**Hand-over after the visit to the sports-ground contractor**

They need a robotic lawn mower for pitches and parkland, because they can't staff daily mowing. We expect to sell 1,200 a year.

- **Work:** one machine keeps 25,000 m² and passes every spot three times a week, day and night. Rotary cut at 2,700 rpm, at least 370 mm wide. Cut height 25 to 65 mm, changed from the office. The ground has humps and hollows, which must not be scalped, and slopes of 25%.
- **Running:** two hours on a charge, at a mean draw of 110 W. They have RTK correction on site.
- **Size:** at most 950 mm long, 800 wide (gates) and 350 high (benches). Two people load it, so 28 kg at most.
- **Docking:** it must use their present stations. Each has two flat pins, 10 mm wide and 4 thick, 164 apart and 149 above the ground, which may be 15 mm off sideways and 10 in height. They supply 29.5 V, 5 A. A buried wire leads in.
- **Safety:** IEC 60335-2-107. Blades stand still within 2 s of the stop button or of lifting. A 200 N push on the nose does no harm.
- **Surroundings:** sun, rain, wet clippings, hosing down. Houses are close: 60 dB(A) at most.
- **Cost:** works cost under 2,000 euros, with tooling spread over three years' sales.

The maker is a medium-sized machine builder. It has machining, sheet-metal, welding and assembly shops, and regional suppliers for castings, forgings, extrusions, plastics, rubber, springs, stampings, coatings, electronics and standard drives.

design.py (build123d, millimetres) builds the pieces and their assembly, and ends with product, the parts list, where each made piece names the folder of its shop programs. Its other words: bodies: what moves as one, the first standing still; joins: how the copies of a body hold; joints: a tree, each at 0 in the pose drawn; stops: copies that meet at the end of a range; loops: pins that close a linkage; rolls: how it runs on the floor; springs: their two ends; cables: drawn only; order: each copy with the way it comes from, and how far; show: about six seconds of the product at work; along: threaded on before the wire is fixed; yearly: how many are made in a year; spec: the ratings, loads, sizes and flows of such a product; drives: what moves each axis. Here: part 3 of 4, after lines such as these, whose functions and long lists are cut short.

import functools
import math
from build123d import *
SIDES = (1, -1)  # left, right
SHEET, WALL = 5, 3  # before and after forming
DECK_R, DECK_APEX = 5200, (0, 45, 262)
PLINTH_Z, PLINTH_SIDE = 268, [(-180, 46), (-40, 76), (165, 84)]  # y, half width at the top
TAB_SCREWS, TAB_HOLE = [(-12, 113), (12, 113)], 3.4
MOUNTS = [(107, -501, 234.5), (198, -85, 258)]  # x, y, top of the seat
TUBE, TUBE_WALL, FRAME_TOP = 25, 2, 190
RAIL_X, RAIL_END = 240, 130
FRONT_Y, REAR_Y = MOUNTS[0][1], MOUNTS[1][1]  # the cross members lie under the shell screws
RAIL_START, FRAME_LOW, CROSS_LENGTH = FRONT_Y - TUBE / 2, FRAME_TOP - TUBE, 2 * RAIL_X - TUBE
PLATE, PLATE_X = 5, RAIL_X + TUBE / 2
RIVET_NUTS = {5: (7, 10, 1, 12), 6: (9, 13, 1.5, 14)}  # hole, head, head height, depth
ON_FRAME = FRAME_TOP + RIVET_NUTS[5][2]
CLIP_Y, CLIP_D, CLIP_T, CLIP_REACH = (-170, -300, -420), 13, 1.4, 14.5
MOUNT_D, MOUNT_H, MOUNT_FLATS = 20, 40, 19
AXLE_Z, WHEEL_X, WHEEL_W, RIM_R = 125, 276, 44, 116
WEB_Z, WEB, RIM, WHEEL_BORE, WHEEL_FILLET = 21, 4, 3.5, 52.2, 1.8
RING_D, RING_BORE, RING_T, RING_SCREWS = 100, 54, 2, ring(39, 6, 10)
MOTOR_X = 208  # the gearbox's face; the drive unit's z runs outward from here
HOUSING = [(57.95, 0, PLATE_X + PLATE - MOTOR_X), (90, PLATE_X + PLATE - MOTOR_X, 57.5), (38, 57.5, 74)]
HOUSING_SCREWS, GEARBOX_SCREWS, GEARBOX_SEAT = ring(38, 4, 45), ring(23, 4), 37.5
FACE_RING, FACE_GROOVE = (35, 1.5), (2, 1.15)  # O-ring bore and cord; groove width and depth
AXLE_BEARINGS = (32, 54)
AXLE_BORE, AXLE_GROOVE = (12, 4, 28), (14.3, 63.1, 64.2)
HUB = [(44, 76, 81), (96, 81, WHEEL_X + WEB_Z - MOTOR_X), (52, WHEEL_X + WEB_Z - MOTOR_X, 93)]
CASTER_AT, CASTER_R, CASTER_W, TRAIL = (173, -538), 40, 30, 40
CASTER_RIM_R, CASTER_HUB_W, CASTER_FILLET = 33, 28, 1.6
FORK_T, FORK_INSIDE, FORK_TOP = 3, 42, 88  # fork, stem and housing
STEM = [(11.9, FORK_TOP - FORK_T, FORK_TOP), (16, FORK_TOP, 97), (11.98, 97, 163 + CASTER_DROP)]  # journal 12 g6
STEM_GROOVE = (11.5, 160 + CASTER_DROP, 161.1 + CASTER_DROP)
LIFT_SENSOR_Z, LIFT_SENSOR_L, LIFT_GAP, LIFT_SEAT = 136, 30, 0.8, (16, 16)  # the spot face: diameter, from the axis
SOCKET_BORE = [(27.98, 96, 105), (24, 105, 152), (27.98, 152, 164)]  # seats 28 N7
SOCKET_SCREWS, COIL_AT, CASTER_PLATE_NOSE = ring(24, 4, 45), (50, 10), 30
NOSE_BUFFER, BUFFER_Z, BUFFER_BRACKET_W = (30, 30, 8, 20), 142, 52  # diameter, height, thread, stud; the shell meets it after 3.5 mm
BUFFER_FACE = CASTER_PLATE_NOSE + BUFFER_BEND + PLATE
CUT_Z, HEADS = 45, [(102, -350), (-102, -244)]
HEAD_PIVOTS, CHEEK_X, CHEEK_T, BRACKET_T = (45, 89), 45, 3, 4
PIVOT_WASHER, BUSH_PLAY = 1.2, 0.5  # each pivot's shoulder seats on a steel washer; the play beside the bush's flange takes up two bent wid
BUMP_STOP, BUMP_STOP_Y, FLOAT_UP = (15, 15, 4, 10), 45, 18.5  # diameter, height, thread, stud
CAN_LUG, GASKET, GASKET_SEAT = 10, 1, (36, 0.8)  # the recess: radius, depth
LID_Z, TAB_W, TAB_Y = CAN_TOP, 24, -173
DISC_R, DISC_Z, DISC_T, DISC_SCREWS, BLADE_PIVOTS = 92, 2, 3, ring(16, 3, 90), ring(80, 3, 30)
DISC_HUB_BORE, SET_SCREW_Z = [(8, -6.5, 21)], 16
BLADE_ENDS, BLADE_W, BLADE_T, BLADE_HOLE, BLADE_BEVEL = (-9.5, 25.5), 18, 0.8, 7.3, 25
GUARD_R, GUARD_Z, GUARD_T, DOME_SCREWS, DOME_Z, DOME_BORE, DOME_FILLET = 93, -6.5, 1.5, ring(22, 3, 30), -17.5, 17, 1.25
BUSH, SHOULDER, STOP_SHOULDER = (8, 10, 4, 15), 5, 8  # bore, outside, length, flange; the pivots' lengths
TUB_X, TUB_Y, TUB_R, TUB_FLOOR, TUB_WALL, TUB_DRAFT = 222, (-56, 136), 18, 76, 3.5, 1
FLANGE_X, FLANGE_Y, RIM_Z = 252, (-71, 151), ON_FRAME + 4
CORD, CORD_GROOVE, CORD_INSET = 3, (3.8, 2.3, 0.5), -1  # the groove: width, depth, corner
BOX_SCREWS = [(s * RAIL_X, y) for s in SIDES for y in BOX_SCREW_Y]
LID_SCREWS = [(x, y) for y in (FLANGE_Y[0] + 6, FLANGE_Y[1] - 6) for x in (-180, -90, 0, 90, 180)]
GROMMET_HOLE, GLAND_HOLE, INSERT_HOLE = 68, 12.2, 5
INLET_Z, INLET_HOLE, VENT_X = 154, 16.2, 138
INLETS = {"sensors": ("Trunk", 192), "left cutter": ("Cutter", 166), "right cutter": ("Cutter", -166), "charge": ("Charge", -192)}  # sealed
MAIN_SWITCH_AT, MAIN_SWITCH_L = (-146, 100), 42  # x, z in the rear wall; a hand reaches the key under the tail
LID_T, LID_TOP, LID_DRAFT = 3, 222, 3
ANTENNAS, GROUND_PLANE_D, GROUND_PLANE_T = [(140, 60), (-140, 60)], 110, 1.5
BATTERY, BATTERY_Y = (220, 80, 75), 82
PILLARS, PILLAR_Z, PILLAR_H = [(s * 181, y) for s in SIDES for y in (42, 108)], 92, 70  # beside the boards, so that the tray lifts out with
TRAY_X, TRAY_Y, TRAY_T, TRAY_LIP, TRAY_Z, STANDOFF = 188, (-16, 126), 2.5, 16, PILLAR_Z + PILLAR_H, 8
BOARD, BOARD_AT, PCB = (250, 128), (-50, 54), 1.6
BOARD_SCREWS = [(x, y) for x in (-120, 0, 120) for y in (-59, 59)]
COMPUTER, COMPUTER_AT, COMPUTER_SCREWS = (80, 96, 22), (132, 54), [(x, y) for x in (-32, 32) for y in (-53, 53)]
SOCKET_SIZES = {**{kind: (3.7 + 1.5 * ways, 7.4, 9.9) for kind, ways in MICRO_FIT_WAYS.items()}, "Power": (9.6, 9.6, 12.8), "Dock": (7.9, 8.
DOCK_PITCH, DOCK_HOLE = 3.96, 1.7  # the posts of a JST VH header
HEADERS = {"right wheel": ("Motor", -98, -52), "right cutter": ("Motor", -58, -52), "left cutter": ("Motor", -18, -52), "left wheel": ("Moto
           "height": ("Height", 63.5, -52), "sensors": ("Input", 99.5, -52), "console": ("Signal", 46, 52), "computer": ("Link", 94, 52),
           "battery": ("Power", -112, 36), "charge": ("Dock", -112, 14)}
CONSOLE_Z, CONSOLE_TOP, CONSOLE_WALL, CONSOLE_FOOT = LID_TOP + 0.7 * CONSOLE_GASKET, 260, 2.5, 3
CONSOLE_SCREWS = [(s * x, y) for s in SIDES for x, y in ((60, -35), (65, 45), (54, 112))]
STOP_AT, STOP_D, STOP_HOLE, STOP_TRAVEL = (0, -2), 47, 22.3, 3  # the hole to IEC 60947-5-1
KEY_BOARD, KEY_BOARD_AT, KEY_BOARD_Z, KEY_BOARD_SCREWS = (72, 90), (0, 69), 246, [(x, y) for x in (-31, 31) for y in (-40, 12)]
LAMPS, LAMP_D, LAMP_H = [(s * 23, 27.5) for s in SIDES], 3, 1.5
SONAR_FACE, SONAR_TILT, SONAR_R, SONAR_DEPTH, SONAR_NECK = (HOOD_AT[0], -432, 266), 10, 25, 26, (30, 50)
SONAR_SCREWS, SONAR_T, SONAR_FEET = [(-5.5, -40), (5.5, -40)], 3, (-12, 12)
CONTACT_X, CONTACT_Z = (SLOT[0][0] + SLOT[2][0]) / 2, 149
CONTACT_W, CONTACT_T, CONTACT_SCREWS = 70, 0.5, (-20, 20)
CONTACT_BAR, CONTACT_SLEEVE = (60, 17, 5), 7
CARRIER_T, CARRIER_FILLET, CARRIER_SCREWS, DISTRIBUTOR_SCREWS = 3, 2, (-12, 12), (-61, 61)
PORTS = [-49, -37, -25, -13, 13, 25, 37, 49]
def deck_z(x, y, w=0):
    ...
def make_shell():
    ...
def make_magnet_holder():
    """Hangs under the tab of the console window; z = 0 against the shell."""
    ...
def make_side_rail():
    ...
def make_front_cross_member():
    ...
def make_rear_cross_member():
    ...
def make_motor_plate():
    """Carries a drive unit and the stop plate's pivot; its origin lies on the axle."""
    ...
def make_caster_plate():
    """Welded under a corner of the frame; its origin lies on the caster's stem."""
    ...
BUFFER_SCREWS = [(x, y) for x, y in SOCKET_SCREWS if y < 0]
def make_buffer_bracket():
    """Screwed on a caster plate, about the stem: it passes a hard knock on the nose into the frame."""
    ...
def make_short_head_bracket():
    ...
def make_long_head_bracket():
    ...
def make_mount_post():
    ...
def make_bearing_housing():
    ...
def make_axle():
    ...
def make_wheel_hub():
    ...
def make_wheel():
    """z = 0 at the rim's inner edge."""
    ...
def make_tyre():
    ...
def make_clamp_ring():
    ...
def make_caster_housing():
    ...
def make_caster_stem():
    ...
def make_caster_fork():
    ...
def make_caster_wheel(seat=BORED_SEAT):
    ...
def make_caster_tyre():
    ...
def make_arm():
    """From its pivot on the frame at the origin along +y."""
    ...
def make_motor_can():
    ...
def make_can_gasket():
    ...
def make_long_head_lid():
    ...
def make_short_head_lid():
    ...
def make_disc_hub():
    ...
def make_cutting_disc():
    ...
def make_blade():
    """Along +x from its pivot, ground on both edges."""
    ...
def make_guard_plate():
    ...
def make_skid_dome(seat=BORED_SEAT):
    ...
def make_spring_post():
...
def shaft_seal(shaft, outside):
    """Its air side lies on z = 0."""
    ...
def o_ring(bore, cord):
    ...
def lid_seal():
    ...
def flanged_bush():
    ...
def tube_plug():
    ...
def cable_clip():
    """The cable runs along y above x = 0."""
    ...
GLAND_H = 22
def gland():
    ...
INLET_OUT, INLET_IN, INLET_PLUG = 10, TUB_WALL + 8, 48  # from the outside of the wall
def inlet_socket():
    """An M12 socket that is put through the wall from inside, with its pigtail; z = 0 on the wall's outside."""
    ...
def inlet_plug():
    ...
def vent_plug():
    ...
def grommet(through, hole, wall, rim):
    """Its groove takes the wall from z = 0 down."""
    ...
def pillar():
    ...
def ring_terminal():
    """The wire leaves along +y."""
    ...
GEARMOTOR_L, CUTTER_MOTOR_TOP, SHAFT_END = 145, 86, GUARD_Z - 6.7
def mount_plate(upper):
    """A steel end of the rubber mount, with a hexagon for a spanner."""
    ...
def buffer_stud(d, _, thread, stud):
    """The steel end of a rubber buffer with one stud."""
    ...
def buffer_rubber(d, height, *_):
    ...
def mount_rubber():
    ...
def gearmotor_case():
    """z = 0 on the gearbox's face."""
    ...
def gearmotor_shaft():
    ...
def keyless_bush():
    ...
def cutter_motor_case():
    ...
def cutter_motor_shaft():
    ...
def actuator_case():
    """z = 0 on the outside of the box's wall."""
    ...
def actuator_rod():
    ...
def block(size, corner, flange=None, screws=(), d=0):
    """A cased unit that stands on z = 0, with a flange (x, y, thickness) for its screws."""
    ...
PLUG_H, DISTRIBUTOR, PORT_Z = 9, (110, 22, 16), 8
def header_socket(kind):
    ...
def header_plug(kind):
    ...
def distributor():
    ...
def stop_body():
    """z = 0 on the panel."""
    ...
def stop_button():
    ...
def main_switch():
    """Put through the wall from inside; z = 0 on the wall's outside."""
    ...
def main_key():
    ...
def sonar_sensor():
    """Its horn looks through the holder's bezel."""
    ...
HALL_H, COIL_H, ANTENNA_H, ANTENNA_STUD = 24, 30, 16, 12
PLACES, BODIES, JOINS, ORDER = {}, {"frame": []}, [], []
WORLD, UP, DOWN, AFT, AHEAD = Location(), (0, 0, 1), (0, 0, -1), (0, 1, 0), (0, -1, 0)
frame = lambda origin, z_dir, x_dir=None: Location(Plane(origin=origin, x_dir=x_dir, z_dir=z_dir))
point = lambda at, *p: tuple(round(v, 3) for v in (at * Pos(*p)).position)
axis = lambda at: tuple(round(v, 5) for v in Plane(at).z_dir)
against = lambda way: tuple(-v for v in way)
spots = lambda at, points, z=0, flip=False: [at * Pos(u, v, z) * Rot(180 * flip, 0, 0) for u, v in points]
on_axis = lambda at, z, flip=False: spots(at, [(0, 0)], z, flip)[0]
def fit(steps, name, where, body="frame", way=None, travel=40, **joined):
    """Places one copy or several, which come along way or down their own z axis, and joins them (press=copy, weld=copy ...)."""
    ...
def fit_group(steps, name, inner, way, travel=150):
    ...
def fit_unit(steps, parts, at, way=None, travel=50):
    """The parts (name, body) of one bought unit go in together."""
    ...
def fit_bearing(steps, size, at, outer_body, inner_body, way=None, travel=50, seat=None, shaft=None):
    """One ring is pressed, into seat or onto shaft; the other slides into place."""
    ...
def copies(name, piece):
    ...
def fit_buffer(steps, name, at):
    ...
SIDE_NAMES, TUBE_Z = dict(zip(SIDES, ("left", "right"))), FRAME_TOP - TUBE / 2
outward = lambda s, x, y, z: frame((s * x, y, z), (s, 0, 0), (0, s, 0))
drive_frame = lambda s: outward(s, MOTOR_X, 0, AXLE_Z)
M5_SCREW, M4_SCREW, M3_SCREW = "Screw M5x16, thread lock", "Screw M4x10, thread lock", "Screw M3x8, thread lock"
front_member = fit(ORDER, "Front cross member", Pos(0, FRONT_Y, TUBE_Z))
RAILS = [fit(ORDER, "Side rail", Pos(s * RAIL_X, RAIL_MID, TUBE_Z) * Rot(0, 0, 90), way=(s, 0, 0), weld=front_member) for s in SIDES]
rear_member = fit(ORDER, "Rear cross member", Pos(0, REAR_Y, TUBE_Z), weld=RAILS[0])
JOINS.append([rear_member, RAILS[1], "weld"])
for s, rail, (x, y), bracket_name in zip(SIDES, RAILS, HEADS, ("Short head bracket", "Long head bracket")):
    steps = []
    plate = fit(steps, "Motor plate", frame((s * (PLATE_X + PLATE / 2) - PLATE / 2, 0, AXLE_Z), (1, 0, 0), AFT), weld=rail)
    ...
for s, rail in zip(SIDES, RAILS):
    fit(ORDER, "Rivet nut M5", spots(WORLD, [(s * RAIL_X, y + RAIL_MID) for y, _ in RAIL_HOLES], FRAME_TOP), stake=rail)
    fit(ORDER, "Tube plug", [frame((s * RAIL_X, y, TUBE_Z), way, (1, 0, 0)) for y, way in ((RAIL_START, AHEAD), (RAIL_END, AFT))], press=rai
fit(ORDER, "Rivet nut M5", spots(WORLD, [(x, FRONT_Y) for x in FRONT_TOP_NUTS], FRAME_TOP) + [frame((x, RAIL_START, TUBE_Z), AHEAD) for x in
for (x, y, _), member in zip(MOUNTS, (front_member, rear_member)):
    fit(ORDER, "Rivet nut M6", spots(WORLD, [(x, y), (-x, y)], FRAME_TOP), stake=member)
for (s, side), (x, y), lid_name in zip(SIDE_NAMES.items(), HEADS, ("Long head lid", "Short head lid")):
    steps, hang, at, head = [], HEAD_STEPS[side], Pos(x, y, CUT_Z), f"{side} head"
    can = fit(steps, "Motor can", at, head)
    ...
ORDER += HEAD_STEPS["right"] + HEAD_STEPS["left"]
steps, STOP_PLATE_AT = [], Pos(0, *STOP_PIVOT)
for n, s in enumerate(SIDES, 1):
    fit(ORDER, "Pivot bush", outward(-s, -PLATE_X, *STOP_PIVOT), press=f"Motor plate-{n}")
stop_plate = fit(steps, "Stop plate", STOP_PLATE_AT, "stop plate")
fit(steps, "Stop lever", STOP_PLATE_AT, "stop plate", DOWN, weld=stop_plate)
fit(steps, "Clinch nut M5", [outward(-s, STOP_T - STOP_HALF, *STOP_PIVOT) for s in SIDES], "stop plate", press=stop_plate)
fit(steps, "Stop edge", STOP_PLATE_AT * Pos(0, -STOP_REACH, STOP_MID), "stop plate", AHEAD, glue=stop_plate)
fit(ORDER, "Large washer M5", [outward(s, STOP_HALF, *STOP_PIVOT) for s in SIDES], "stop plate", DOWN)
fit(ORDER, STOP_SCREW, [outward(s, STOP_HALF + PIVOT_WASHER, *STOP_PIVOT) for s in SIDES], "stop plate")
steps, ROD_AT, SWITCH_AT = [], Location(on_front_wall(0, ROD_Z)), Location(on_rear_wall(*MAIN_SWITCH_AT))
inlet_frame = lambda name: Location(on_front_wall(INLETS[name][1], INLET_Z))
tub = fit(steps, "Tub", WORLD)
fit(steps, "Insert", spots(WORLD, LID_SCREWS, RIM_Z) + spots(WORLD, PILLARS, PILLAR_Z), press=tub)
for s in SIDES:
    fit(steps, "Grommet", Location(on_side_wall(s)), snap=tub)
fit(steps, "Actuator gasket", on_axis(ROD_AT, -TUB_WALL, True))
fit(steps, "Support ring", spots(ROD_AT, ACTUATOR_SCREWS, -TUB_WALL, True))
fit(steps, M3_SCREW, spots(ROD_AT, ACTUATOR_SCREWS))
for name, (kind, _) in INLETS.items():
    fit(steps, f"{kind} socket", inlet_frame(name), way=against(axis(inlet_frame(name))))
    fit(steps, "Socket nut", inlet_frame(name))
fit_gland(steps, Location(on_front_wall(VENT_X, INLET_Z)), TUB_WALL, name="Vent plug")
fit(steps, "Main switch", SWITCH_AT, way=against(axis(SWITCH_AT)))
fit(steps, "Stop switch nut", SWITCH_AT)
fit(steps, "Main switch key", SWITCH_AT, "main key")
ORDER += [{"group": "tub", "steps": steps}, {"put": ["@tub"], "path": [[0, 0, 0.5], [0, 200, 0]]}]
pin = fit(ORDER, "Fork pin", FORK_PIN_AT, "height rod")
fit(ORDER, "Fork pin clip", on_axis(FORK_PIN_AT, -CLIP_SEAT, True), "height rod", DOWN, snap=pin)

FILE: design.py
# the drive units: the first bearing is pressed on the bare axle, the second against the spacer, each by its inner ring
for s, side in SIDE_NAMES.items():
    steps, inner, at, wheel = [], [], drive_frame(s), f"{side} wheel"
    housing = fit(steps, "Bearing housing", at)
    axle = fit(inner, "Axle", at, wheel)
    fit_bearing(inner, "6002", on_axis(at, AXLE_BEARINGS[0]), "frame", wheel, travel=80, shaft=axle)
    fit(inner, "Axle spacer", on_axis(at, AXLE_BEARINGS[0] + BEARINGS["6002"][2]), wheel, travel=80)
    fit_group(steps, f"{side} axle", inner, (-s, 0, 0), 110)
    fit_bearing(steps, "6002", on_axis(at, AXLE_BEARINGS[1]), "frame", wheel, shaft=axle)
    fit(steps, "Circlip 15", on_axis(at, AXLE_GROOVE[1]), wheel, snap=axle)
    fit(steps, "Axle seal", on_axis(at, HOUSING[-1][2], True), way=(s, 0, 0), press=housing)
    fit(steps, "O-ring", on_axis(at, FACE_GROOVE[1] - FACE_RING[1] / 2), way=(-s, 0, 0))
    fit_unit(steps, [("Wheel gearmotor", "frame"), ("Gearmotor shaft", wheel)], at, (-s, 0, 0))
    fit(steps, "Bonded seal", spots(at, GEARBOX_SCREWS, GEARBOX_SEAT))
    fit(steps, "Screw M4x45, thread lock", spots(at, GEARBOX_SCREWS, GEARBOX_SEAT + 1), travel=80)
    fit_group(ORDER, f"{side} drive unit", steps, (s, 0, 0), 220)
    fit(ORDER, M5_SCREW, spots(at, HOUSING_SCREWS, HOUSING[1][2]))

# the casters, with the lift sensors and the nose's buffers
CASTER_RINGS = {}
lift_frame = lambda s: frame((s * CASTER_AT[0], CASTER_AT[1] + STEM[2][0] / 2 + LIFT_GAP, LIFT_SENSOR_Z), AFT)
for s, side in SIDE_NAMES.items():
    steps, at, swivel, leg, wheel = [], Pos(s * CASTER_AT[0], CASTER_AT[1], 0), f"{side} caster", f"{side} caster fork", f"{side} caster wheel"
    housing = fit(steps, "Caster housing", at)
    CASTER_RINGS[side] = [fit_bearing(steps, "6001", on_axis(at, z), "frame", body, way, seat=housing) for z, body, way in ((STEM[2][1], swivel, DOWN), (SOCKET_BORE[2][1], f"{side} upper ring", UP))]
    fork_steps, wheel_steps, hub = [], [], at * outward(1, 0, TRAIL, CASTER_R)
    fork = fit(fork_steps, "Caster fork", at, leg)
    stem = fit(fork_steps, "Caster stem", at, leg, weld=fork)
    centre = fit(wheel_steps, "Caster wheel", hub, wheel)
    fit(wheel_steps, "Caster tyre", hub, wheel, overmould=centre)
    half = CASTER_HUB_W / 2
    fit_bearing(wheel_steps, "608", on_axis(hub, half - 7), wheel, leg, seat=centre)
    fit(wheel_steps, "Long spacer", on_axis(hub, half - 7, True), leg)
    fit_bearing(wheel_steps, "608", on_axis(hub, 7 - half, True), wheel, leg, seat=centre)
    fit_group(fork_steps, wheel, wheel_steps, DOWN)
    fit(fork_steps, "Short spacer", [on_axis(hub, half), on_axis(hub, -half, True)], leg, DOWN)
    fit(fork_steps, "Caster bolt", on_axis(hub, FORK_INSIDE / 2 + FORK_T), leg, travel=70)
    fit(fork_steps, "Lock nut M8", on_axis(hub, -FORK_INSIDE / 2 - FORK_T, True), leg)
    fit_group(steps, leg, fork_steps, DOWN)
    fit(steps, "Circlip 12", on_axis(at, STEM_GROOVE[1]), leg, snap=stem)
    fit(steps, "Lift sensor", lift_frame(s))
    fit(steps, "Sensor nut", at * frame((0, LIFT_SEAT[1], LIFT_SENSOR_Z), AFT))
    fit_group(ORDER, swivel, steps, DOWN)
    fit(ORDER, "Screw M5x12, thread lock", spots(at, [p for p in SOCKET_SCREWS if p not in BUFFER_SCREWS], FRAME_LOW))
    steps, face = [], at * frame((0, -BUFFER_FACE, BUFFER_Z), AHEAD, (1, 0, 0))
    fit(steps, "Buffer bracket", at)
    fit_buffer(steps, "Nose buffer", face)
    fit(steps, "Lock nut M8", on_axis(face, -PLATE, True))
    ORDER += [{"group": f"{side} nose buffer", "steps": steps}, {"put": [f"@{side} nose buffer"], "from": AHEAD, "travel": 60}]
    fit(ORDER, "Screw M5x20, thread lock", spots(at, BUFFER_SCREWS, FRAME_LOW + PLATE))
    fit(ORDER, "Wire pickup coil", at * Pos(s * COIL_AT[0], COIL_AT[1], FRAME_LOW - PLATE), way=DOWN)
    fit(ORDER, M5_SCREW, at * Pos(s * COIL_AT[0], COIL_AT[1], FRAME_LOW))

# the discs with their blades, and the guards
for side, (x, y) in zip(SIDE_NAMES.values(), HEADS):
    steps, at, disc, guard = [], Pos(x, y, CUT_Z), f"{side} disc", f"{side} guard"
    plate = fit(steps, "Cutting disc", on_axis(at, DISC_Z), disc)
    fit(steps, "Clinch nut M4", spots(at, BLADE_PIVOTS, DISC_Z + DISC_T), disc, press=plate)
    fit(steps, "Disc hub", at, disc)
    fit(steps, M4_SCREW, spots(at, DISC_SCREWS, DISC_Z, True), disc)
    fit(steps, "Large washer M4", spots(at, BLADE_PIVOTS, DISC_Z, True), disc)  # the blade screws' shoulders seat on steel
    for k, (u, v) in enumerate(BLADE_PIVOTS):
        fit(steps, "Blade", at * Pos(u, v) * Rot(0, 0, math.degrees(math.atan2(v, u))), f"{side} blade {k + 1}", DOWN)
    fit(steps, "Blade screw, thread lock", spots(at, BLADE_PIVOTS, DISC_Z - 1, True), disc)
    fit_group(ORDER, disc, steps, DOWN)
    fit(ORDER, "Set screw, thread lock", at * outward(1, 9.5, 0, SET_SCREW_Z), disc)
    steps = []
    dome = fit(steps, "Skid dome", at, guard)
    fit_bearing(steps, "608", on_axis(at, GUARD_Z - 7), guard, disc, seat=dome)
    fit(steps, "Guard plate", on_axis(at, GUARD_Z), guard)
    fit(steps, "Tapping screw 2.9x9.5", spots(at, DOME_SCREWS, GUARD_Z + GUARD_T), guard)
    fit_group(ORDER, guard, steps, DOWN)
    fit(ORDER, "Large washer M4", on_axis(at, GUARD_Z - 7, True), disc)
    fit(ORDER, M4_SCREW, on_axis(at, GUARD_Z - 8, True), disc)

# contacts, sonars and sensors on the front cross member; lug, sleeve, contact and bar are clamped metal to metal
contact_frame = lambda s: frame((s * CONTACT_X, RAIL_START - RIVET_NUTS[5][2], CONTACT_Z), AHEAD, (1, 0, 0))
terminal_frame = lambda s: contact_frame(s) * Pos(CONTACT_SCREWS[0], 0, 0) * Rot(180, 0, 90)
sonar_frame = lambda s: Pos(s * SONAR_FACE[0], 0, 0) * Location(SONAR_SEAT)
DISTRIBUTOR_AT = Pos(0, FRONT_Y, ON_FRAME)
for s, side in SIDE_NAMES.items():
    steps, inner, at = [], [], contact_frame(s)
    fit(steps, "Contact carrier", at)
    fit(inner, "Charging contact", on_axis(at, CARRIER_T))
    fit(inner, "Contact bar", on_axis(at, CARRIER_T + CONTACT_T), way=(1, 0, 0), travel=CONTACT_W)
    fit_group(steps, f"{side} contact", inner, AHEAD)
    fit(steps, "Contact sleeve", spots(at, [(x, 0) for x in CONTACT_SCREWS], CARRIER_T, True))
    fit(steps, "Ring terminal", terminal_frame(s))
    seats = [on_axis(terminal_frame(s), 0.8), at * Pos(CONTACT_SCREWS[1], 0, 0) * Rot(180, 0, 0)]
    fit(steps, "Large washer M4", seats)
    fit(steps, M4_SCREW, [on_axis(seat, 1) for seat in seats])
    fit_group(ORDER, f"{side} contact carrier", steps, AHEAD)
    fit(ORDER, M5_SCREW, spots(at, [(x, CARRIER_UP) for x in CARRIER_SCREWS], CARRIER_T))
    steps, inner, at, foot = [], [], sonar_frame(s), Pos(s * SONAR_FACE[0], FRONT_Y, ON_FRAME + SONAR_T)
    fit(steps, "Sonar bracket", Pos(s * SONAR_FACE[0], 0, 0))
    holder = fit(inner, "Sonar holder", at)
    fit(inner, "Sonar sensor", at, way=against(axis(at)), glue=holder)
    fit_group(steps, f"{side} sonar holder", inner, axis(at))
    fit(steps, "Tapping screw 2.9x9.5", spots(at, SONAR_SCREWS, -SONAR_T, True))
    fit_group(ORDER, f"{side} sonar", steps, UP)
    fit(ORDER, "Shell Hall sensor", foot)
    fit(ORDER, "Screw M5x20, thread lock", spots(foot, [(x, 0) for x in SONAR_FEET], 2))
    fit(ORDER, "Cable clip", [Pos(s * (RAIL_X - CLIP_REACH), y, ON_FRAME) * Rot(0, 0, 90 - 90 * s) for y in CLIP_Y])
    fit(ORDER, M5_SCREW, spots(WORLD, [(s * RAIL_X, y) for y in CLIP_Y], ON_FRAME + 2 * CLIP_T))
fit(ORDER, "Sensor distributor", DISTRIBUTOR_AT)
fit(ORDER, M5_SCREW, spots(DISTRIBUTOR_AT, [(x, 0) for x in DISTRIBUTOR_SCREWS], 3))
port_frame = lambda x: DISTRIBUTOR_AT * frame((x, DISTRIBUTOR[1] / 2, PORT_Z), AFT)
fit(ORDER, "Sensor plug", [port_frame(x) for x in PORTS])
for name, (kind, _) in INLETS.items():
    fit(ORDER, f"{kind} plug", inlet_frame(name), travel=20)

# battery and electronics
BATTERY_AT, BOARD_Z = Pos(0, BATTERY_Y, TUB_FLOOR + TUB_WALL), TRAY_Z + STANDOFF
header_frame = lambda name: Pos(BOARD_AT[0] + HEADERS[name][1], BOARD_AT[1] + HEADERS[name][2], BOARD_Z + PCB)
fit(ORDER, "Battery", BATTERY_AT, travel=130)
fit(ORDER, "Pillar", spots(WORLD, PILLARS, PILLAR_Z), travel=130)
steps = []
tray = fit(steps, "Tray", Pos(0, 0, TRAY_Z))
fit(steps, "Standoff", spots(WORLD, TRAY_STANDOFFS, TRAY_Z), way=DOWN, press=tray)
fit(steps, "Battery pad", Pos(0, BATTERY_Y, TRAY_Z - PAD[2]), way=DOWN, glue=tray)
inner = []
drive_board = fit(inner, "Drive board", Pos(*BOARD_AT, BOARD_Z))
SOCKETS = {name: fit(inner, f"{kind} socket", header_frame(name), solder=drive_board) for name, (kind, *_) in HEADERS.items()}
fit_group(steps, "drive board", inner, UP)
fit(steps, M3_SCREW, spots(Pos(*BOARD_AT), BOARD_SCREWS, BOARD_Z + PCB))
fit(steps, "Navigation computer", Pos(*COMPUTER_AT, BOARD_Z))
fit(steps, M3_SCREW, spots(Pos(*COMPUTER_AT), COMPUTER_SCREWS, BOARD_Z + 2))
fit_group(ORDER, "tray", steps, UP)
fit(ORDER, M4_SCREW, spots(WORLD, PILLARS, TRAY_Z + TRAY_T))
for name, (kind, *_) in HEADERS.items():
    fit(ORDER, f"{kind} plug", header_frame(name), press=SOCKETS[name])  # each plug is held by its latch

# the lid with its console and antennas
steps, inner, board_steps = [], [], []
STOP_BUTTON_AT, KEY_SOCKET_AT = Pos(*STOP_AT, PANEL_Z), Pos(*LID_WAY[:2], KEY_BOARD_Z) * Rot(180, 0, 0)
fit(steps, "Box lid", WORLD)
fit(steps, "Antenna ground plane", spots(WORLD, ANTENNAS, LID_TOP))
fit(steps, "Antenna O-ring", spots(WORLD, ANTENNAS, LID_TOP + GROUND_PLANE_T / 2))
fit(steps, "Antenna", spots(WORLD, ANTENNAS, LID_TOP + GROUND_PLANE_T))
fit(steps, "Gland locknut", spots(WORLD, ANTENNAS, LID_TOP - LID_T, True))
fit(steps, "Console gasket", Pos(0, 0, LID_TOP))
console = fit(inner, "Console", WORLD)
fit(inner, "Keypad", Pos(0, 0, PANEL_Z), glue=console)
fit(inner, "Light pipe", spots(WORLD, LAMPS, PANEL_Z), glue=console)  # bedded in clear silicone, which seals the hole
fit_unit(inner, [("Stop switch", "frame"), ("Stop button", "stop button")], STOP_BUTTON_AT)
fit(inner, "Stop switch nut", on_axis(STOP_BUTTON_AT, -PANEL_T, True))
keypad_board = fit(board_steps, "Keypad board", Pos(*KEY_BOARD_AT, KEY_BOARD_Z))
key_socket = fit(board_steps, "Signal socket", KEY_SOCKET_AT, solder=keypad_board)
fit_group(inner, "keypad board", board_steps, DOWN)
fit(inner, "Tapping screw 2.9x9.5", spots(WORLD, KEY_BOARD_POSTS, KEY_BOARD_Z, True))
fit(inner, "Signal plug", KEY_SOCKET_AT, press=key_socket)  # latched
fit_group(steps, "console", inner, UP)
fit(steps, "Tapping screw 3.5x13", spots(WORLD, CONSOLE_SCREWS, CONSOLE_Z + CONSOLE_FOOT))
fit(ORDER, "Lid seal", Pos(0, 0, RIM_Z - CORD_GROOVE[1] + CORD / 2))
fit_group(ORDER, "box lid", steps, UP)
fit(ORDER, M4_SCREW, spots(WORLD, LID_SCREWS, RIM_Z + LID_T))
fit(ORDER, "Washer M5", spots(WORLD, BOX_SCREWS, RIM_Z + LID_T))
fit(ORDER, "Screw M5x25, thread lock", spots(WORLD, BOX_SCREWS, RIM_Z + LID_T + 1))

# the wheels
for s, side in SIDE_NAMES.items():
    at, body, steps = drive_frame(s), f"{side} wheel", []
    hub = fit(ORDER, "Wheel hub", at, body)
    bush = fit(ORDER, "Keyless bush", at, body, press=hub)  # its four screws draw two cones together, which grip hub and axle
    JOINS.append([bush, f"Axle-{SIDES.index(s) + 1}", "press"])
    centre = fit(steps, "Wheel", on_axis(at, WHEEL_X - MOTOR_X), body)
    fit(steps, "Tyre", on_axis(at, WHEEL_X - MOTOR_X), body, overmould=centre)
    fit_group(ORDER, body, steps, (s, 0, 0))
    fit(ORDER, "Clamp ring", on_axis(at, HUB[1][2] + WEB), body)
    fit(ORDER, "Screw M5x12, thread lock", spots(at, RING_SCREWS, HUB[1][2] + WEB + RING_T), body)

# the shell on its rubber mounts
SHELL_SEATS = [(s * x, y, z) for x, y, z in MOUNTS for s in SIDES]
fit(ORDER, "Mount post", [Pos(x, y, FRAME_TOP + RIVET_NUTS[6][2]) for x, y, _ in SHELL_SEATS[2:]])
for x, y, z in SHELL_SEATS:
    fit_unit(ORDER, [("Mount foot, thread lock", "frame"), ("Mount rubber", "frame"), ("Mount top", "shell")], Pos(x, y, z - WALL - MOUNT_H))
JOINS += [["Mount rubber-3", end, "glue"] for end in ("Mount foot, thread lock-3", "Mount top-3")]
steps, TAB_AT = [], Pos(0, TAB_SCREWS[0][1], PLINTH_Z - WALL)
shell = fit(steps, "Shell", WORLD, "shell")
holder = fit(steps, "Magnet holder", TAB_AT, "shell", DOWN)
fit(steps, "Magnet 8", on_axis(TAB_AT, -6), "shell", DOWN, glue=holder)
fit(steps, "Tapping screw 2.9x9.5", spots(WORLD, TAB_SCREWS, PLINTH_Z), "shell")
for s in SIDES:
    under = Vector(s * SONAR_FACE[0], FRONT_Y, deck_z(SONAR_FACE[0], FRONT_Y, WALL))
    fit(steps, "Magnet 12", frame(under, Vector(DECK_APEX) - Vector(0, 0, DECK_R) - under), "shell", glue=shell)
fit_group(ORDER, "shell", steps, UP, 300)
# The shell screws run in freely, so they don't wind the mounts up; once they bear, the shell grips each mount's top, and the rubber washer keeps them tight
for name, rise in (("Rubber washer", 0), ("Large washer M6", 0.8 * GASKET), ("Shell screw", 0.8 * GASKET + 1.6)):
    fit(ORDER, name, [Pos(x, y, z + rise) for x, y, z in SHELL_SEATS], "shell")


# ---------------------------------------------------------------- cable ways
WIRE_D = 2.4  # 16 AWG, the largest that a Mini-Fit contact takes: 9 A


def cable(d, *way, colour="black", bodies=()):
    """way: (point, heading) pairs; bodies: those of the first points, the rest lie on the frame."""
    names = [*bodies, *["frame"] * len(way)]
    return {"d": d, "finish": f"{colour} rubber", "through": [[body, list(p), list(heading)] for body, (p, heading) in zip(names, way)]}


def into_plug(name, dx=0):
    return point(header_frame(name), dx, 0, SOCKET_SIZES[HEADERS[name][0]][2] + PLUG_H), DOWN


def over_to_plug(name, way):
    """Up from the channel in front of the tray and over the board's edge."""
    (x, y, z), _ = end = into_plug(name)
    return [((x - way * 20, y - 36, z - 20), (way, 0, 0)), ((x, y - 38, z), UP), ((x, y - 19, z + 19), AFT), end]


def along_rail(s, clips, dx, dz, name, beside=0):
    """Through the clips of a rail and down to a plug on the box."""
    x, z = s * (RAIL_X - CLIP_REACH + dx), ON_FRAME + CLIP_T + CLIP_D / 2 + dz
    return [*[((x, y + end, z), AFT) for y in CLIP_Y[clips - 1::-1] for end in (-7, 7)], (point(inlet_frame(name), beside, 0, INLET_PLUG), AFT)]


def from_inlet(name, beside=0):
    return point(inlet_frame(name), beside, 0, -INLET_IN), AFT

def head_cable(s):
    (x, y), side, clips = HEADS[SIDES.index(s)], SIDE_NAMES[s], 2 if s > 0 else 1
    top = CUT_Z + LID_Z + CHEEK_T + GLAND_H
    return cable(6, ((x, y, CUT_Z + CUTTER_MOTOR_TOP), UP), ((x, y, top), UP), ((x + s * 20, y - 9, top + 22), (s, -0.45, 0)),
                 ((s * 192, y - 22, 200), (s, 0.2, 0)), *along_rail(s, clips, -3.1, -1, f"{side} cutter"), bodies=[f"{side} head"] * 3)


def head_pigtail(s):
    name = f"{SIDE_NAMES[s]} cutter"
    return cable(5, from_inlet(name), ((INLETS[name][1] - s * 20, -26, INLET_Z + 6), (-s, 0, 0.2)), *over_to_plug(name, -s))


def charge_lead(s):
    """Both cores run to one plug by the right rail."""
    across = [((15, -504, 153), (-1, 0.2, 0.1)), ((-110, -499, 155), (-1, 0, 0))] if s > 0 else []
    return cable(WIRE_D, (point(terminal_frame(s), 0, 18.5, 2.6), (-1, 0, 0)), *across, ((-165, -492, 151 + 1.5 * s), (-1, 0.3, 0)), ((-206 - 1.5 * s, -466, 168), (-0.4, 0.6, 0.7)),
                 *along_rail(-1, 3, 2.6, 1.5 * s, "charge", 1.4 * s), colour="red" if s > 0 else "black")


def power_leads():
    """Battery plus and charge plus each pass one pole of the main switch. The battery's plug has two wires for each pole."""
    def up_to_plug(name, dx, dy):
        (x, y, z), _ = into_plug(name)
        lane = -TRAY_X - 12 - dx
        return [((lane, y + dy, TRAY_Z - 10), UP), ((lane, y + dy, z), UP), (((lane + x + dx) / 2, y + dy, z + 13 + dx), (1, 0, 0)), ((x + dx, y + dy, z), DOWN)]
    pole = lambda u, v, way: (point(SWITCH_AT, u, v, -TUB_WALL - MAIN_SWITCH_L), way)
    (sx, sz), end, (_, by, _), (_, cy, _) = MAIN_SWITCH_AT, -BATTERY[0] / 2, into_plug("battery")[0], into_plug("charge")[0]
    over_motor = lambda x: [((x - 5, -18, INLET_Z + 4), AFT), ((x - 6, 22, INLET_Z + 3), (0, 1, -0.1))]
    red = [[((end, 66, sz + 6), (-1, 0, 0)), ((sx + 19, 66, sz + 6), (-1, 0, 0)), pole(-7, 6, AFT)],
           *[[pole(7 + k, 6, AHEAD), ((sx - 20, 74 - k, sz + 16), (-1, 0, 0.8)), *up_to_plug("battery", 2.1, 2 * k)] for k in (1.3, -1.3)],
           [from_inlet("charge", 1.4), *over_motor(INLETS["charge"][1] + 3), ((sx - 24, 58, sz + 8), (1, 0.6, -0.8)), pole(-7, -6, AFT)],
           [pole(7, -6, AHEAD), ((sx - 24, cy + 2, sz - 4), (-1, 0, 0.3)), *up_to_plug("charge", DOCK_PITCH / 2, 0)]]
    black = [*[[((end, by + dy, 135), (-1, 0, 0)), ((-180, by + dy, 135), (-1, 0, 0)), *up_to_plug("battery", -2.1, dy)] for dy in (2.6, -2.6)],
             [from_inlet("charge", -1.4), *over_motor(INLETS["charge"][1] - 1), ((-198, cy - 20, TRAY_Z - 22), AFT), *up_to_plug("charge", -DOCK_PITCH / 2, 0)]]
    return [cable(3.6 if way is red[0] else WIRE_D, *way, colour=colour) for ways, colour in ((red, "red"), (black, "black")) for way in ways]


def wheel_lead(s):
    x, name = s * (MOTOR_X - GEARMOTOR_L), f"{SIDE_NAMES[s]} wheel"
    return cable(5, ((x, -8, AXLE_Z + 14), (-s, 0, 0)), ((x - s * 18, -22, AXLE_Z + 24), (0, -0.6, 0.8)), *over_to_plug(name, -1))


def sensor_leads(s):
    port = lambda k: (point(port_frame(s * PORTS[k]), 0, 0, 20), AHEAD)
    at, x = sonar_frame(s), s * SONAR_FACE[0]
    coil = (s * (CASTER_AT[0] + COIL_AT[0]), CASTER_AT[1] + COIL_AT[1] + 8, FRAME_LOW - PLATE - COIL_H + 6)
    return [cable(3, (point(at, 0, 0, -6), against(axis(at))), ((x, -387, 244), DOWN), ((x - s * 26, -398, 212), (-s, -0.5, 0)), ((s * 31, -440, 208), (-s, -0.7, 0)), port(4)),
            cable(3, ((x, FRONT_Y + 6, 208), AFT), ((x - s * 20, -476, 208), (-s, 0.2, 0)), ((s * 44, -449, 207), (-s, 0, 0)), port(5)),
            cable(3, (coil, AFT), ((s * 206, -486, 140), (-s * 0.5, 1, 0.3)), ((s * 188, -460, 176), (-s * 0.3, 0.2, 1)), ((s * 168, -454, 201), (-s, 0, 0)), ((s * 52, -454, 201), (-s, 0, 0)), port(6)),
            cable(3, (point(lift_frame(s), 0, 0, LIFT_SENSOR_L), AFT), ((s * 175, -474, 156), (0, 0.3, 1)), ((s * 181, -469, 188), UP), ((s * 168, -461, 200), (-s, 0.2, 0)), ((s * 61, -459, 200), (-s, 0, 0)), port(7))]


def box_leads():
    """The lid's leads lie in loops, so that it can be lifted and unplugged."""
    top, (cx, cy), (kx, ky) = BOARD_Z + COMPUTER[2], COMPUTER_AT, LID_WAY[:2]
    (px, py, pz), _ = console_plug = into_plug("console", 4)
    (hx, hy, hz), _ = height = into_plug("height")
    stud, loop = LID_TOP + GROUND_PLANE_T - ANTENNA_STUD, pz + 15
    slack = lambda x, y: [((x - 14, y - 10, stud - 12), (-1, 0.3, 0)), ((x - 60, y + 8, stud - 12), (-1, 0, 0)), ((x - 76, y - 10, stud - 12), AHEAD), ((x - 56, y - 30, stud - 13), (1, 0, 0))]
    return [cable(6, (point(DISTRIBUTOR_AT, 0, DISTRIBUTOR[1] / 2, PORT_Z), AFT), ((0, -466, 198), AFT), ((24, -442, 195), (1, 0, 0)), ((150, -440, 198), (1, 0, 0)),
                  ((208, -448, 198), (1, 0, 0)), *along_rail(1, 3, 3.1, -1, "sensors")),
            cable(5, from_inlet("sensors"), ((INLETS["sensors"][1] - 22, -24, INLET_Z + 2), (-1, 0, 0)), ((130, -34, INLET_Z + 2), (-1, 0, 0)), *over_to_plug("sensors", -1)),
            cable(5, ((0, -36, ROD_Z + 21), UP), ((hx, hy - 34, hz), UP), ((hx, hy - 17, hz + 17), AFT), height),
            cable(5, ((kx + 4, ky, KEY_BOARD_Z - SOCKET_SIZES["Signal"][2] - PLUG_H), DOWN), ((kx - 16, ky, loop), (-1, 0, 0)), ((-50, ky, loop), (-1, 0, 0)), ((-78, (ky + py) / 2, loop), AFT),
                  ((-50, py - 4, loop), (1, 0, 0)), ((px - 15, py, loop), (1, 0, 0)), console_plug, colour="grey"),
            cable(3, ((-5, STOP_AT[1] + 9.5, PANEL_Z - 24), AFT), ((-6, ky - 22, LID_TOP + 8), (0, 1, -0.3)), ((-6, ky - 8, LID_TOP - 2), (0, 0, -1)), ((-17, ky - 7, loop + 5), (-1, 0, -0.1)),
                  ((-52, ky - 7, loop + 1), (-1, 0, 0)), ((-85, (ky + py) / 2 - 4, loop - 2), AFT), ((-52, py - 4, loop - 5), (1, 0, 0)), ((px - 19, py, loop - 5), (1, 0, 0)), into_plug("console", -5), colour="yellow"),
            cable(5, ((cx - 20, cy + 30, top), UP), ((cx - 37, cy + 35, top + 16), (-1, 0.3, 0)), (point(header_frame("computer"), 17, -4, 35), (-1, 0.3, 0)), into_plug("computer"), colour="grey"),
            *[cable(3, ((x, y, stud), DOWN), *(slack(x, y) if x > 0 else [((x, y - 10, stud - 10), AHEAD), ((x + 12, y - 24, top + 10), (1, 0, 0))]), ((cx + 22 + x / 20, cy - 28, top + 10), (0.5, -1, 0)),
                    ((cx + 24 + x / 20, cy - 39, top), DOWN)) for x, y in ANTENNAS]]


CABLES = [*[lead(s) for lead in (head_cable, head_pigtail, charge_lead, wheel_lead) for s in SIDES], *sensor_leads(1), *sensor_leads(-1), *power_leads(), *box_leads()]

if __name__ == "__main__":
    assembly = Compound(children=[
        *copies("Shell", make_shell()),  # Shell
        *copies("Magnet holder", make_magnet_holder()),  # Magnet holder
        *copies("Side rail", make_side_rail()),  # Side rail
        *copies("Front cross member", make_front_cross_member()),  # Front cross member
        *copies("Rear cross member", make_rear_cross_member()),  # Rear cross member
        *copies("Motor plate", make_motor_plate()),  # Motor plate
        *copies("Caster plate", make_caster_plate()),  # Caster plate
        *copies("Buffer bracket", make_buffer_bracket()),  # Buffer bracket
        *copies("Short head bracket", make_short_head_bracket()),  # Short head bracket
        *copies("Long head bracket", make_long_head_bracket()),  # Long head bracket
        *copies("Mount post", make_mount_post()),  # Mount post
        *copies("Bearing housing", make_bearing_housing()),  # Bearing housing
        *copies("Axle", make_axle()),  # Axle
        *copies("Wheel hub", make_wheel_hub()),  # Wheel hub
        *copies("Wheel", make_wheel()),  # Wheel
        *copies("Tyre", make_tyre()),  # Tyre
        *copies("Clamp ring", make_clamp_ring()),  # Clamp ring
        *copies("Caster housing", make_caster_housing()),  # Caster housing
        *copies("Caster stem", make_caster_stem()),  # Caster stem
        *copies("Caster fork", make_caster_fork()),  # Caster fork
        *copies("Caster wheel", make_caster_wheel()),  # Caster wheel
        *copies("Caster tyre", make_caster_tyre()),  # Caster tyre
        *copies("Arm", make_arm()),  # Arm
        *copies("Motor can", make_motor_can()),  # Motor can
        *copies("Can gasket", make_can_gasket()),  # Can gasket
        *copies("Long head lid", make_long_head_lid()),  # Long head lid
        *copies("Short head lid", make_short_head_lid()),  # Short head lid
        *copies("Disc hub", make_disc_hub()),  # Disc hub
        *copies("Cutting disc", make_cutting_disc()),  # Cutting disc
        *copies("Blade", make_blade()),  # Blade
        *copies("Guard plate", make_guard_plate()),  # Guard plate
        *copies("Skid dome", make_skid_dome()),  # Skid dome
        *copies("Spring post", make_spring_post()),  # Spring post
        *copies("Balance spring", make_balance_spring()),  # Balance spring
        *copies("Stop plate", make_stop_plate()),  # Stop plate
        *copies("Stop lever", make_stop_lever()),  # Stop lever
        *copies("Stop edge", make_stop_edge()),  # Stop edge
        *copies("Tub", make_tub()),  # Tub
        *copies("Actuator gasket", make_actuator_gasket()),  # Actuator gasket
        *copies("Box lid", make_box_lid()),  # Box lid
        *copies("Tray", make_tray()),  # Tray
        *copies("Battery pad", make_battery_pad()),  # Battery pad
        *copies("Antenna ground plane", make_antenna_ground_plane()),  # Antenna ground plane
        *copies("Drive board", make_drive_board()),  # Drive board
        *copies("Keypad board", make_keypad_board()),  # Keypad board
        *copies("Console", make_console()),  # Console
        *copies("Console gasket", make_console_gasket()),  # Console gasket
        *copies("Keypad", make_keypad()),  # Keypad
        *copies("Sonar holder", make_sonar_holder()),  # Sonar holder
        *copies("Sonar bracket", make_sonar_bracket()),  # Sonar bracket
        *copies("Charging contact", make_charging_contact()),  # Charging contact
        *copies("Contact bar", make_contact_bar()),  # Contact bar
        *copies("Contact carrier", make_contact_carrier()),  # Contact carrier
        *copies("Screw M5x16, thread lock", screw("ISO7380", 5, 16)),  # Screw M5x16, thread lock
        *copies("Screw M5x12, thread lock", screw("ISO7380", 5, 12)),  # Screw M5x12, thread lock
        *copies("Screw M5x20, thread lock", screw("ISO7380", 5, 20)),  # Screw M5x20, thread lock
        *copies("Screw M5x25, thread lock", screw("ISO7380", 5, 25)),  # Screw M5x25, thread lock
        *copies("Screw M4x10, thread lock", screw("ISO7380", 4, 10)),  # Screw M4x10, thread lock
        *copies("Screw M4x45, thread lock", screw("ISO4762", 4, 45)),  # Screw M4x45, thread lock
        *copies("Screw M3x8, thread lock", screw("ISO7045", 3, 8)),  # Screw M3x8, thread lock
        *copies("Shell screw", screw("ISO7045", 6, 12)),  # Shell screw
        *copies("Tapping screw 2.9x9.5", screw("TAPPING", 2.9, 9.5)),  # Tapping screw 2.9x9.5
        *copies("Tapping screw 3.5x13", screw("TAPPING", 3.5, 13)),  # Tapping screw 3.5x13
        *copies("Caster bolt", screw("ISO4017", 8, 60)),  # Caster bolt
        *copies("Set screw, thread lock", set_screw()),  # Set screw, thread lock
        *copies("Pivot screw, thread lock", step_screw(5, 8, BUSH[0], SHOULDER, 12, 4)),  # Pivot screw, thread lock
        *copies("Blade screw, thread lock", step_screw(4, 6, 7, BLADE_T + 0.4, 11, 2.2)),  # Blade screw, thread lock
        *copies("Lock nut M8", nut(8, 13, 6.8, 9.2)),  # Lock nut M8
        *copies("Stop plate screw, thread lock", step_screw(5, 8, BUSH[0], STOP_SHOULDER, 12, 4)),  # Stop plate screw, thread lock
        *copies("Large washer M5", sleeve(5.3, 15, 0, PIVOT_WASHER)),  # Large washer M5
        *copies("Contact sleeve", sleeve(4.3, CONTACT_SLEEVE, 0, CARRIER_T)),  # Contact sleeve
        *copies("Axle spacer", sleeve(15.2, 19, 0, AXLE_BEARINGS[1] - AXLE_BEARINGS[0] - BEARINGS["6002"][2])),  # Axle spacer
        *copies("Washer M5", sleeve(5.3, 10, 0, 1)),  # Washer M5
        *copies("Large washer M4", sleeve(4.3, 12, 0, 1)),  # Large washer M4
        *copies("Large washer M6", sleeve(6.4, 18, 0, 1.6)),  # Large washer M6
        *copies("Rubber washer", sleeve(6.2, 17, 0, GASKET)),  # Rubber washer
        *copies("Bonded seal", sleeve(4.5, 7, 0, 1)),  # Bonded seal
        *copies("Support ring", sleeve(3.1, 6, 0, ACTUATOR_GAP)),  # Support ring
        *copies("Antenna O-ring", o_ring(12, 2)),  # Antenna O-ring
        *copies("Vent plug", vent_plug()),  # Vent plug
        *copies("Long spacer", sleeve(8.2, 12, 0, CASTER_HUB_W - 14)),  # Long spacer
        *copies("Short spacer", sleeve(8.2, 12, 0, (FORK_INSIDE - CASTER_HUB_W) / 2)),  # Short spacer
        *copies("Fork pin", clevis_pin()),  # Fork pin
        *copies("Fork pin clip", e_clip()),  # Fork pin clip
        *copies("Rivet nut M5", rivet_nut(5)),  # Rivet nut M5
        *copies("Rivet nut M6", rivet_nut(6)),  # Rivet nut M6
        *copies("Clinch nut M5", clinch_nut(5)),  # Clinch nut M5
        *copies("Clinch nut M4", clinch_nut(4)),  # Clinch nut M4
        *copies("Standoff", sleeve(3, 4.2, 0, STANDOFF)),  # Standoff
        *copies("Insert", sleeve(4, 5, -8, 0)),  # Insert
        *copies("Pillar", pillar()),  # Pillar
        *copies("Bearing 6002-2RS outer ring", bearing_ring("6002", True)),  # Bearing 6002-2RS outer ring
        *copies("Bearing 6002-2RS inner ring", bearing_ring("6002", False)),  # Bearing 6002-2RS inner ring
        *copies("Bearing 6001-2RS outer ring", bearing_ring("6001", True)),  # Bearing 6001-2RS outer ring
        *copies("Bearing 6001-2RS inner ring", bearing_ring("6001", False)),  # Bearing 6001-2RS inner ring
        *copies("Bearing 608-2RS outer ring", bearing_ring("608", True)),  # Bearing 608-2RS outer ring
        *copies("Bearing 608-2RS inner ring", bearing_ring("608", False)),  # Bearing 608-2RS inner ring
        *copies("Circlip 15", circlip(AXLE_GROOVE[0], 2.2, 3.6)),  # Circlip 15
        *copies("Circlip 12", circlip(STEM_GROOVE[0], 1.8, 3.3)),  # Circlip 12
        *copies("Axle seal", shaft_seal(15, 32.2)),  # Axle seal
        *copies("Cutter seal", shaft_seal(10, 22)),  # Cutter seal
        *copies("O-ring", o_ring(*FACE_RING)),  # O-ring
        *copies("Lid seal", lid_seal()),  # Lid seal
        *copies("Grommet", grommet(56, GROMMET_HOLE, TUB_WALL, 2.5)),  # Grommet
        *copies("Pivot bush", flanged_bush()),  # Pivot bush
        *copies("Keyless bush", keyless_bush()),  # Keyless bush
        *copies("Tube plug", tube_plug()),  # Tube plug
        *copies("Cable clip", cable_clip()),  # Cable clip
        *copies("Cable gland", gland()),  # Cable gland
        *copies("Gland locknut", nut(12, 18, 5)),  # Gland locknut
        *copies("Ring terminal", ring_terminal()),  # Ring terminal
        *copies("Bump stop stud", buffer_stud(*BUMP_STOP)),  # Bump stop stud
        *copies("Bump stop", buffer_rubber(*BUMP_STOP)),  # Bump stop
        *copies("Nose buffer stud", buffer_stud(*NOSE_BUFFER)),  # Nose buffer stud
        *copies("Nose buffer", buffer_rubber(*NOSE_BUFFER)),  # Nose buffer
        *copies("Magnet 8", lathe([(0, 0), (4, 0), (4, 3), (0, 3)])),  # Magnet 8
        *copies("Magnet 12", lathe([(0, 0), (6, 0), (6, 3), (0, 3)])),  # Magnet 12
        *copies("Mount foot, thread lock", mount_plate(False)),  # Mount foot, thread lock
        *copies("Mount rubber", mount_rubber()),  # Mount rubber
        *copies("Mount top", mount_plate(True)),  # Mount top
        *copies("Wheel gearmotor", gearmotor_case()),  # Wheel gearmotor
        *copies("Gearmotor shaft", gearmotor_shaft()),  # Gearmotor shaft
        *copies("Cutting motor", cutter_motor_case()),  # Cutting motor
        *copies("Cutting motor shaft", cutter_motor_shaft()),  # Cutting motor shaft
        *copies("Height actuator", actuator_case()),  # Height actuator
        *copies("Height rod", actuator_rod()),  # Height rod
        *copies("Battery", block(BATTERY, 3)),  # Battery
        *copies("Navigation computer", block(COMPUTER, 3, (COMPUTER[0], 116, 2), COMPUTER_SCREWS, 3.4)),  # Navigation computer
        *copies("Antenna", lathe([(0, -ANTENNA_STUD), (6, -ANTENNA_STUD), (6, 0), (30, 0), (28, ANTENNA_H, 8), (0, ANTENNA_H)])),  # Antenna
        *copies("Stop switch", stop_body()),  # Stop switch
        *copies("Stop button", stop_button()),  # Stop button
        *copies("Stop switch nut", nut(22, 26, 4)),  # Stop switch nut
        *copies("Main switch", main_switch()),  # Main switch
        *copies("Main switch key", main_key()),  # Main switch key
        *copies("Light pipe", lathe([(0, -10), (1.4, -10, 0.3), (1.4, 0), (1.9, 0), (1.9, LAMP_H, 0.5), (0, LAMP_H)])),  # Light pipe
        *copies("Sonar sensor", sonar_sensor()),  # Sonar sensor
        *copies("Lift sensor", lathe([(0, 0), (4, 0, 0.4), (4, LIFT_SENSOR_L, 0.8), (0, LIFT_SENSOR_L)])),  # Lift sensor
        *copies("Sensor nut", nut(8, 13, 4)),  # Sensor nut
        *copies("Shell Hall sensor", block((12, 12, HALL_H), 1.5, (35, 12, 2), [(x, 0) for x in SONAR_FEET], 5.4)),  # Shell Hall sensor
        *copies("Wire pickup coil", lathe([(0, -COIL_H), (8, -COIL_H, 1), (8, 0), (2.5, 0), (2.5, -13), (0, -13)])),  # Wire pickup coil
        *copies("Sensor distributor", distributor()),  # Sensor distributor
        *copies("Sensor plug", lathe([(0, -6), (4, -6), (4, 0), (5, 0), (5, 12), (3, 20), (0, 20)])),  # Sensor plug
        *copies("Cutter socket", inlet_socket()),  # Cutter socket
        *copies("Cutter plug", inlet_plug()),  # Cutter plug
        *copies("Charge socket", inlet_socket()),  # Charge socket
        *copies("Charge plug", inlet_plug()),  # Charge plug
        *copies("Trunk socket", inlet_socket()),  # Trunk socket
        *copies("Trunk plug", inlet_plug()),  # Trunk plug
        *copies("Socket nut", nut(16, 19, 3)),  # Socket nut
        *copies("Motor socket", header_socket("Motor")),  # Motor socket
        *copies("Motor plug", header_plug("Motor")),  # Motor plug
        *copies("Signal socket", header_socket("Signal")),  # Signal socket
        *copies("Signal plug", header_plug("Signal")),  # Signal plug
        *copies("Power socket", header_socket("Power")),  # Power socket
        *copies("Power plug", header_plug("Power")),  # Power plug
        *copies("Dock socket", header_socket("Dock")),  # Dock socket
        *copies("Dock plug", header_plug("Dock")),  # Dock plug
        *copies("Height socket", header_socket("Height")),  # Height socket
        *copies("Height plug", header_plug("Height")),  # Height plug
        *copies("Input socket", header_socket("Input")),  # Input socket
        *copies("Input plug", header_plug("Input")),  # Input plug
        *copies("Link socket", header_socket("Link")),  # Link socket
        *copies("Link plug", header_plug("Link")),  # Link plug
    ])

COARSE = {3: 0.5, 4: 0.7, 5: 0.8, 6: 1, 8: 1.25}
thread = lambda male, d, z0, z1, pitch=None, at=(0, 0): {"male": male, "d": d, "pitch": pitch or COARSE[d], "from": [*at, z0], "to": [*at, z1]}
unit = lambda name, material, grams, finish=None, **more: {"bought": name, "material": material, "finish": finish or material, "grams": grams, **more}
GEARMOTOR = "brushless planetary gear motor 56 mm, 24 V 60 W, 50:1, 68 rpm, with Hall sensors as encoder"
CUTTER_MOTOR = "brushless motor 57 mm, 24 V 55 W, 3000 rpm, with Hall sensors as encoder"
ACTUATOR = "captive linear stepper actuator NEMA 17, 24 V 0.5 A, 100 N, stroke 38, self-locking lead screw, with rod wiper, encoder and home switch"
RUBBER_MOUNT = "rubber buffer mount 20 x 40 M6, hexagon plates 19 across flats, stud and tapped hole"
SMALL_BUFFER, LARGE_BUFFER = "rubber stop buffer 15 x 15 M4, one stud", "rubber stop buffer 30 x 30 M8, one stud, 115 N/mm"
MAIN_SWITCH = "key-operated isolator switch, two poles, 20 A 36 V DC, key comes out at off, 22 mm panel hole, with seal, IP67"
CODINGS = {"Cutter": "Y-coded, 4 pins 6 A and 4 signal pins", "Charge": "T-coded, 4 pins 12 A", "Trunk": "A-coded, 12 pins 1.5 A"}
STOP_SWITCH = "mushroom stop button 47 mm, 22 mm panel hole, two opening contacts, 24 V 2 A, IP67"
PIECES = {
    "Shell": {"folder": "shell", "material": "ASA", "finish": "#8c8c8a plastic"},
    "Magnet holder": {"folder": "magnet_holder", "material": "ASA", "finish": "black plastic"},
    "Side rail": {"folder": "side_rail", "material": "aluminium 6063-T6", "finish": "aluminium"},
    "Front cross member": {"folder": "front_cross_member", "material": "aluminium 6063-T6", "finish": "aluminium"},
    "Rear cross member": {"folder": "rear_cross_member", "material": "aluminium 6063-T6", "finish": "aluminium"},
    "Motor plate": {"folder": "motor_plate", "material": "aluminium 5052-H32", "finish": "aluminium"},
    "Caster plate": {"folder": "caster_plate", "material": "aluminium 5052-H32", "finish": "aluminium"},
    "Buffer bracket": {"folder": "buffer_bracket", "material": "aluminium 5052-H32", "finish": "aluminium"},
    "Short head bracket": {"folder": "short_head_bracket", "material": "aluminium 5052-H32", "finish": "aluminium"},
    "Long head bracket": {"folder": "long_head_bracket", "material": "aluminium 5052-H32", "finish": "aluminium"},
    "Mount post": {"folder": "mount_post", "material": "stainless steel 303", "finish": "stainless steel"},
    "Bearing housing": {"folder": "bearing_housing", "material": "aluminium 6061-T6", "finish": "aluminium"},
    "Axle": {"folder": "axle", "material": "stainless steel 303", "finish": "stainless steel"},
    "Wheel hub": {"folder": "wheel_hub", "material": "aluminium 6061-T6", "finish": "aluminium"},
    "Wheel": {"folder": "wheel", "material": "PA6-GF30", "finish": "black plastic"},
    "Tyre": {"folder": "tyre", "material": "TPU", "finish": "black rubber"},
    "Clamp ring": {"folder": "clamp_ring", "material": "stainless steel 304", "finish": "stainless steel"},
    "Caster housing": {"folder": "caster_housing", "material": "aluminium 6061-T6", "finish": "aluminium"},
    "Caster stem": {"folder": "caster_stem", "material": "stainless steel 304", "finish": "stainless steel"},
    "Caster fork": {"folder": "caster_fork", "material": "stainless steel 304", "finish": "stainless steel"},
    "Caster wheel": {"folder": "caster_wheel", "material": "PA6-GF30", "finish": "black plastic"},
    "Caster tyre": {"folder": "caster_tyre", "material": "TPU", "finish": "black rubber"},
    "Arm": {"folder": "arm", "material": "stainless steel 304", "finish": "stainless steel"},
    "Motor can": {"folder": "motor_can", "material": "aluminium A380", "finish": "aluminium"},
    "Can gasket": {"folder": "can_gasket", "material": "rubber EPDM", "finish": "black rubber"},
    "Long head lid": {"folder": "long_head_lid", "material": "aluminium 5052-H32", "finish": "aluminium"},
    "Short head lid": {"folder": "short_head_lid", "material": "aluminium 5052-H32", "finish": "aluminium"},
    "Disc hub": {"folder": "disc_hub", "material": "aluminium 6061-T6", "finish": "aluminium"},
    "Cutting disc": {"folder": "cutting_disc", "material": "aluminium 5052-H32", "finish": "aluminium"},
    "Blade": {"folder": "blade", "material": "stainless steel 420", "finish": "stainless steel"},
    "Guard plate": {"folder": "guard_plate", "material": "aluminium 5052-H32", "finish": "aluminium"},
    "Skid dome": {"folder": "skid_dome", "material": "PA6-GF30", "finish": "black plastic"},
    "Spring post": {"folder": "spring_post", "material": "stainless steel 303", "finish": "stainless steel"},
    "Balance spring": {"folder": "balance_spring", "material": "stainless steel 304", "finish": "stainless steel"},
    "Stop plate": {"folder": "stop_plate", "material": "aluminium 5052-H32", "finish": "aluminium"},
    "Stop lever": {"folder": "stop_lever", "material": "aluminium 5052-H32", "finish": "aluminium"},
    "Stop edge": {"folder": "stop_edge", "material": "rubber EPDM", "finish": "black rubber"},
    "Tub": {"folder": "tub", "material": "PP-GF30", "finish": "black plastic"},
    "Actuator gasket": {"folder": "actuator_gasket", "material": "foam", "finish": "dark grey foam"},
    "Box lid": {"folder": "box_lid", "material": "PP-GF30", "finish": "black plastic"},
    "Tray": {"folder": "tray", "material": "aluminium 5052-H32", "finish": "aluminium"},
    "Battery pad": {"folder": "battery_pad", "material": "foam", "finish": "dark grey foam"},
    "Antenna ground plane": {"folder": "antenna_ground_plane", "material": "aluminium 5052-H32", "finish": "aluminium"},
    "Drive board": {"folder": "drive_board", "material": "FR4", "finish": "green"},
    "Keypad board": {"folder": "keypad_board", "material": "FR4", "finish": "green"},
    "Console": {"folder": "console", "material": "ASA", "finish": "#9a9ca3 plastic"},
    "Console gasket": {"folder": "console_gasket", "material": "foam", "finish": "dark grey foam"},
    "Keypad": {"folder": "keypad", "material": "rubber EPDM", "finish": "#26272a rubber"},
    "Sonar holder": {"folder": "sonar_holder", "material": "ASA", "finish": "#9a9ca3 plastic"},
    "Sonar bracket": {"folder": "sonar_bracket", "material": "aluminium 5052-H32", "finish": "black paint"},
    "Charging contact": {"folder": "charging_contact", "material": "phosphor bronze", "finish": "nickel", "flexible": True},
    "Contact bar": {"folder": "contact_bar", "material": "brass C260", "finish": "nickel"},
    "Contact carrier": {"folder": "contact_carrier", "material": "PA6-GF30", "finish": "black plastic"},
    "Screw M5x16, thread lock": {"bought": "ISO7380 M5x16", "finish": "stainless steel"},
    "Screw M5x12, thread lock": {"bought": "ISO7380 M5x12", "finish": "stainless steel"},
    "Screw M5x20, thread lock": {"bought": "ISO7380 M5x20", "finish": "stainless steel"},
    "Screw M5x25, thread lock": {"bought": "ISO7380 M5x25", "finish": "stainless steel"},
    "Screw M4x10, thread lock": {"bought": "ISO7380 M4x10", "finish": "stainless steel"},
    "Screw M4x45, thread lock": {"bought": "ISO4762 M4x45", "finish": "stainless steel"},
    "Screw M3x8, thread lock": {"bought": "ISO7045 M3x8", "finish": "stainless steel"},
    "Shell screw": {"bought": "ISO7045 M6x12", "finish": "stainless steel"},
    "Tapping screw 2.9x9.5": {"bought": "TAPPING 2.9x9.5", "finish": "stainless steel"},
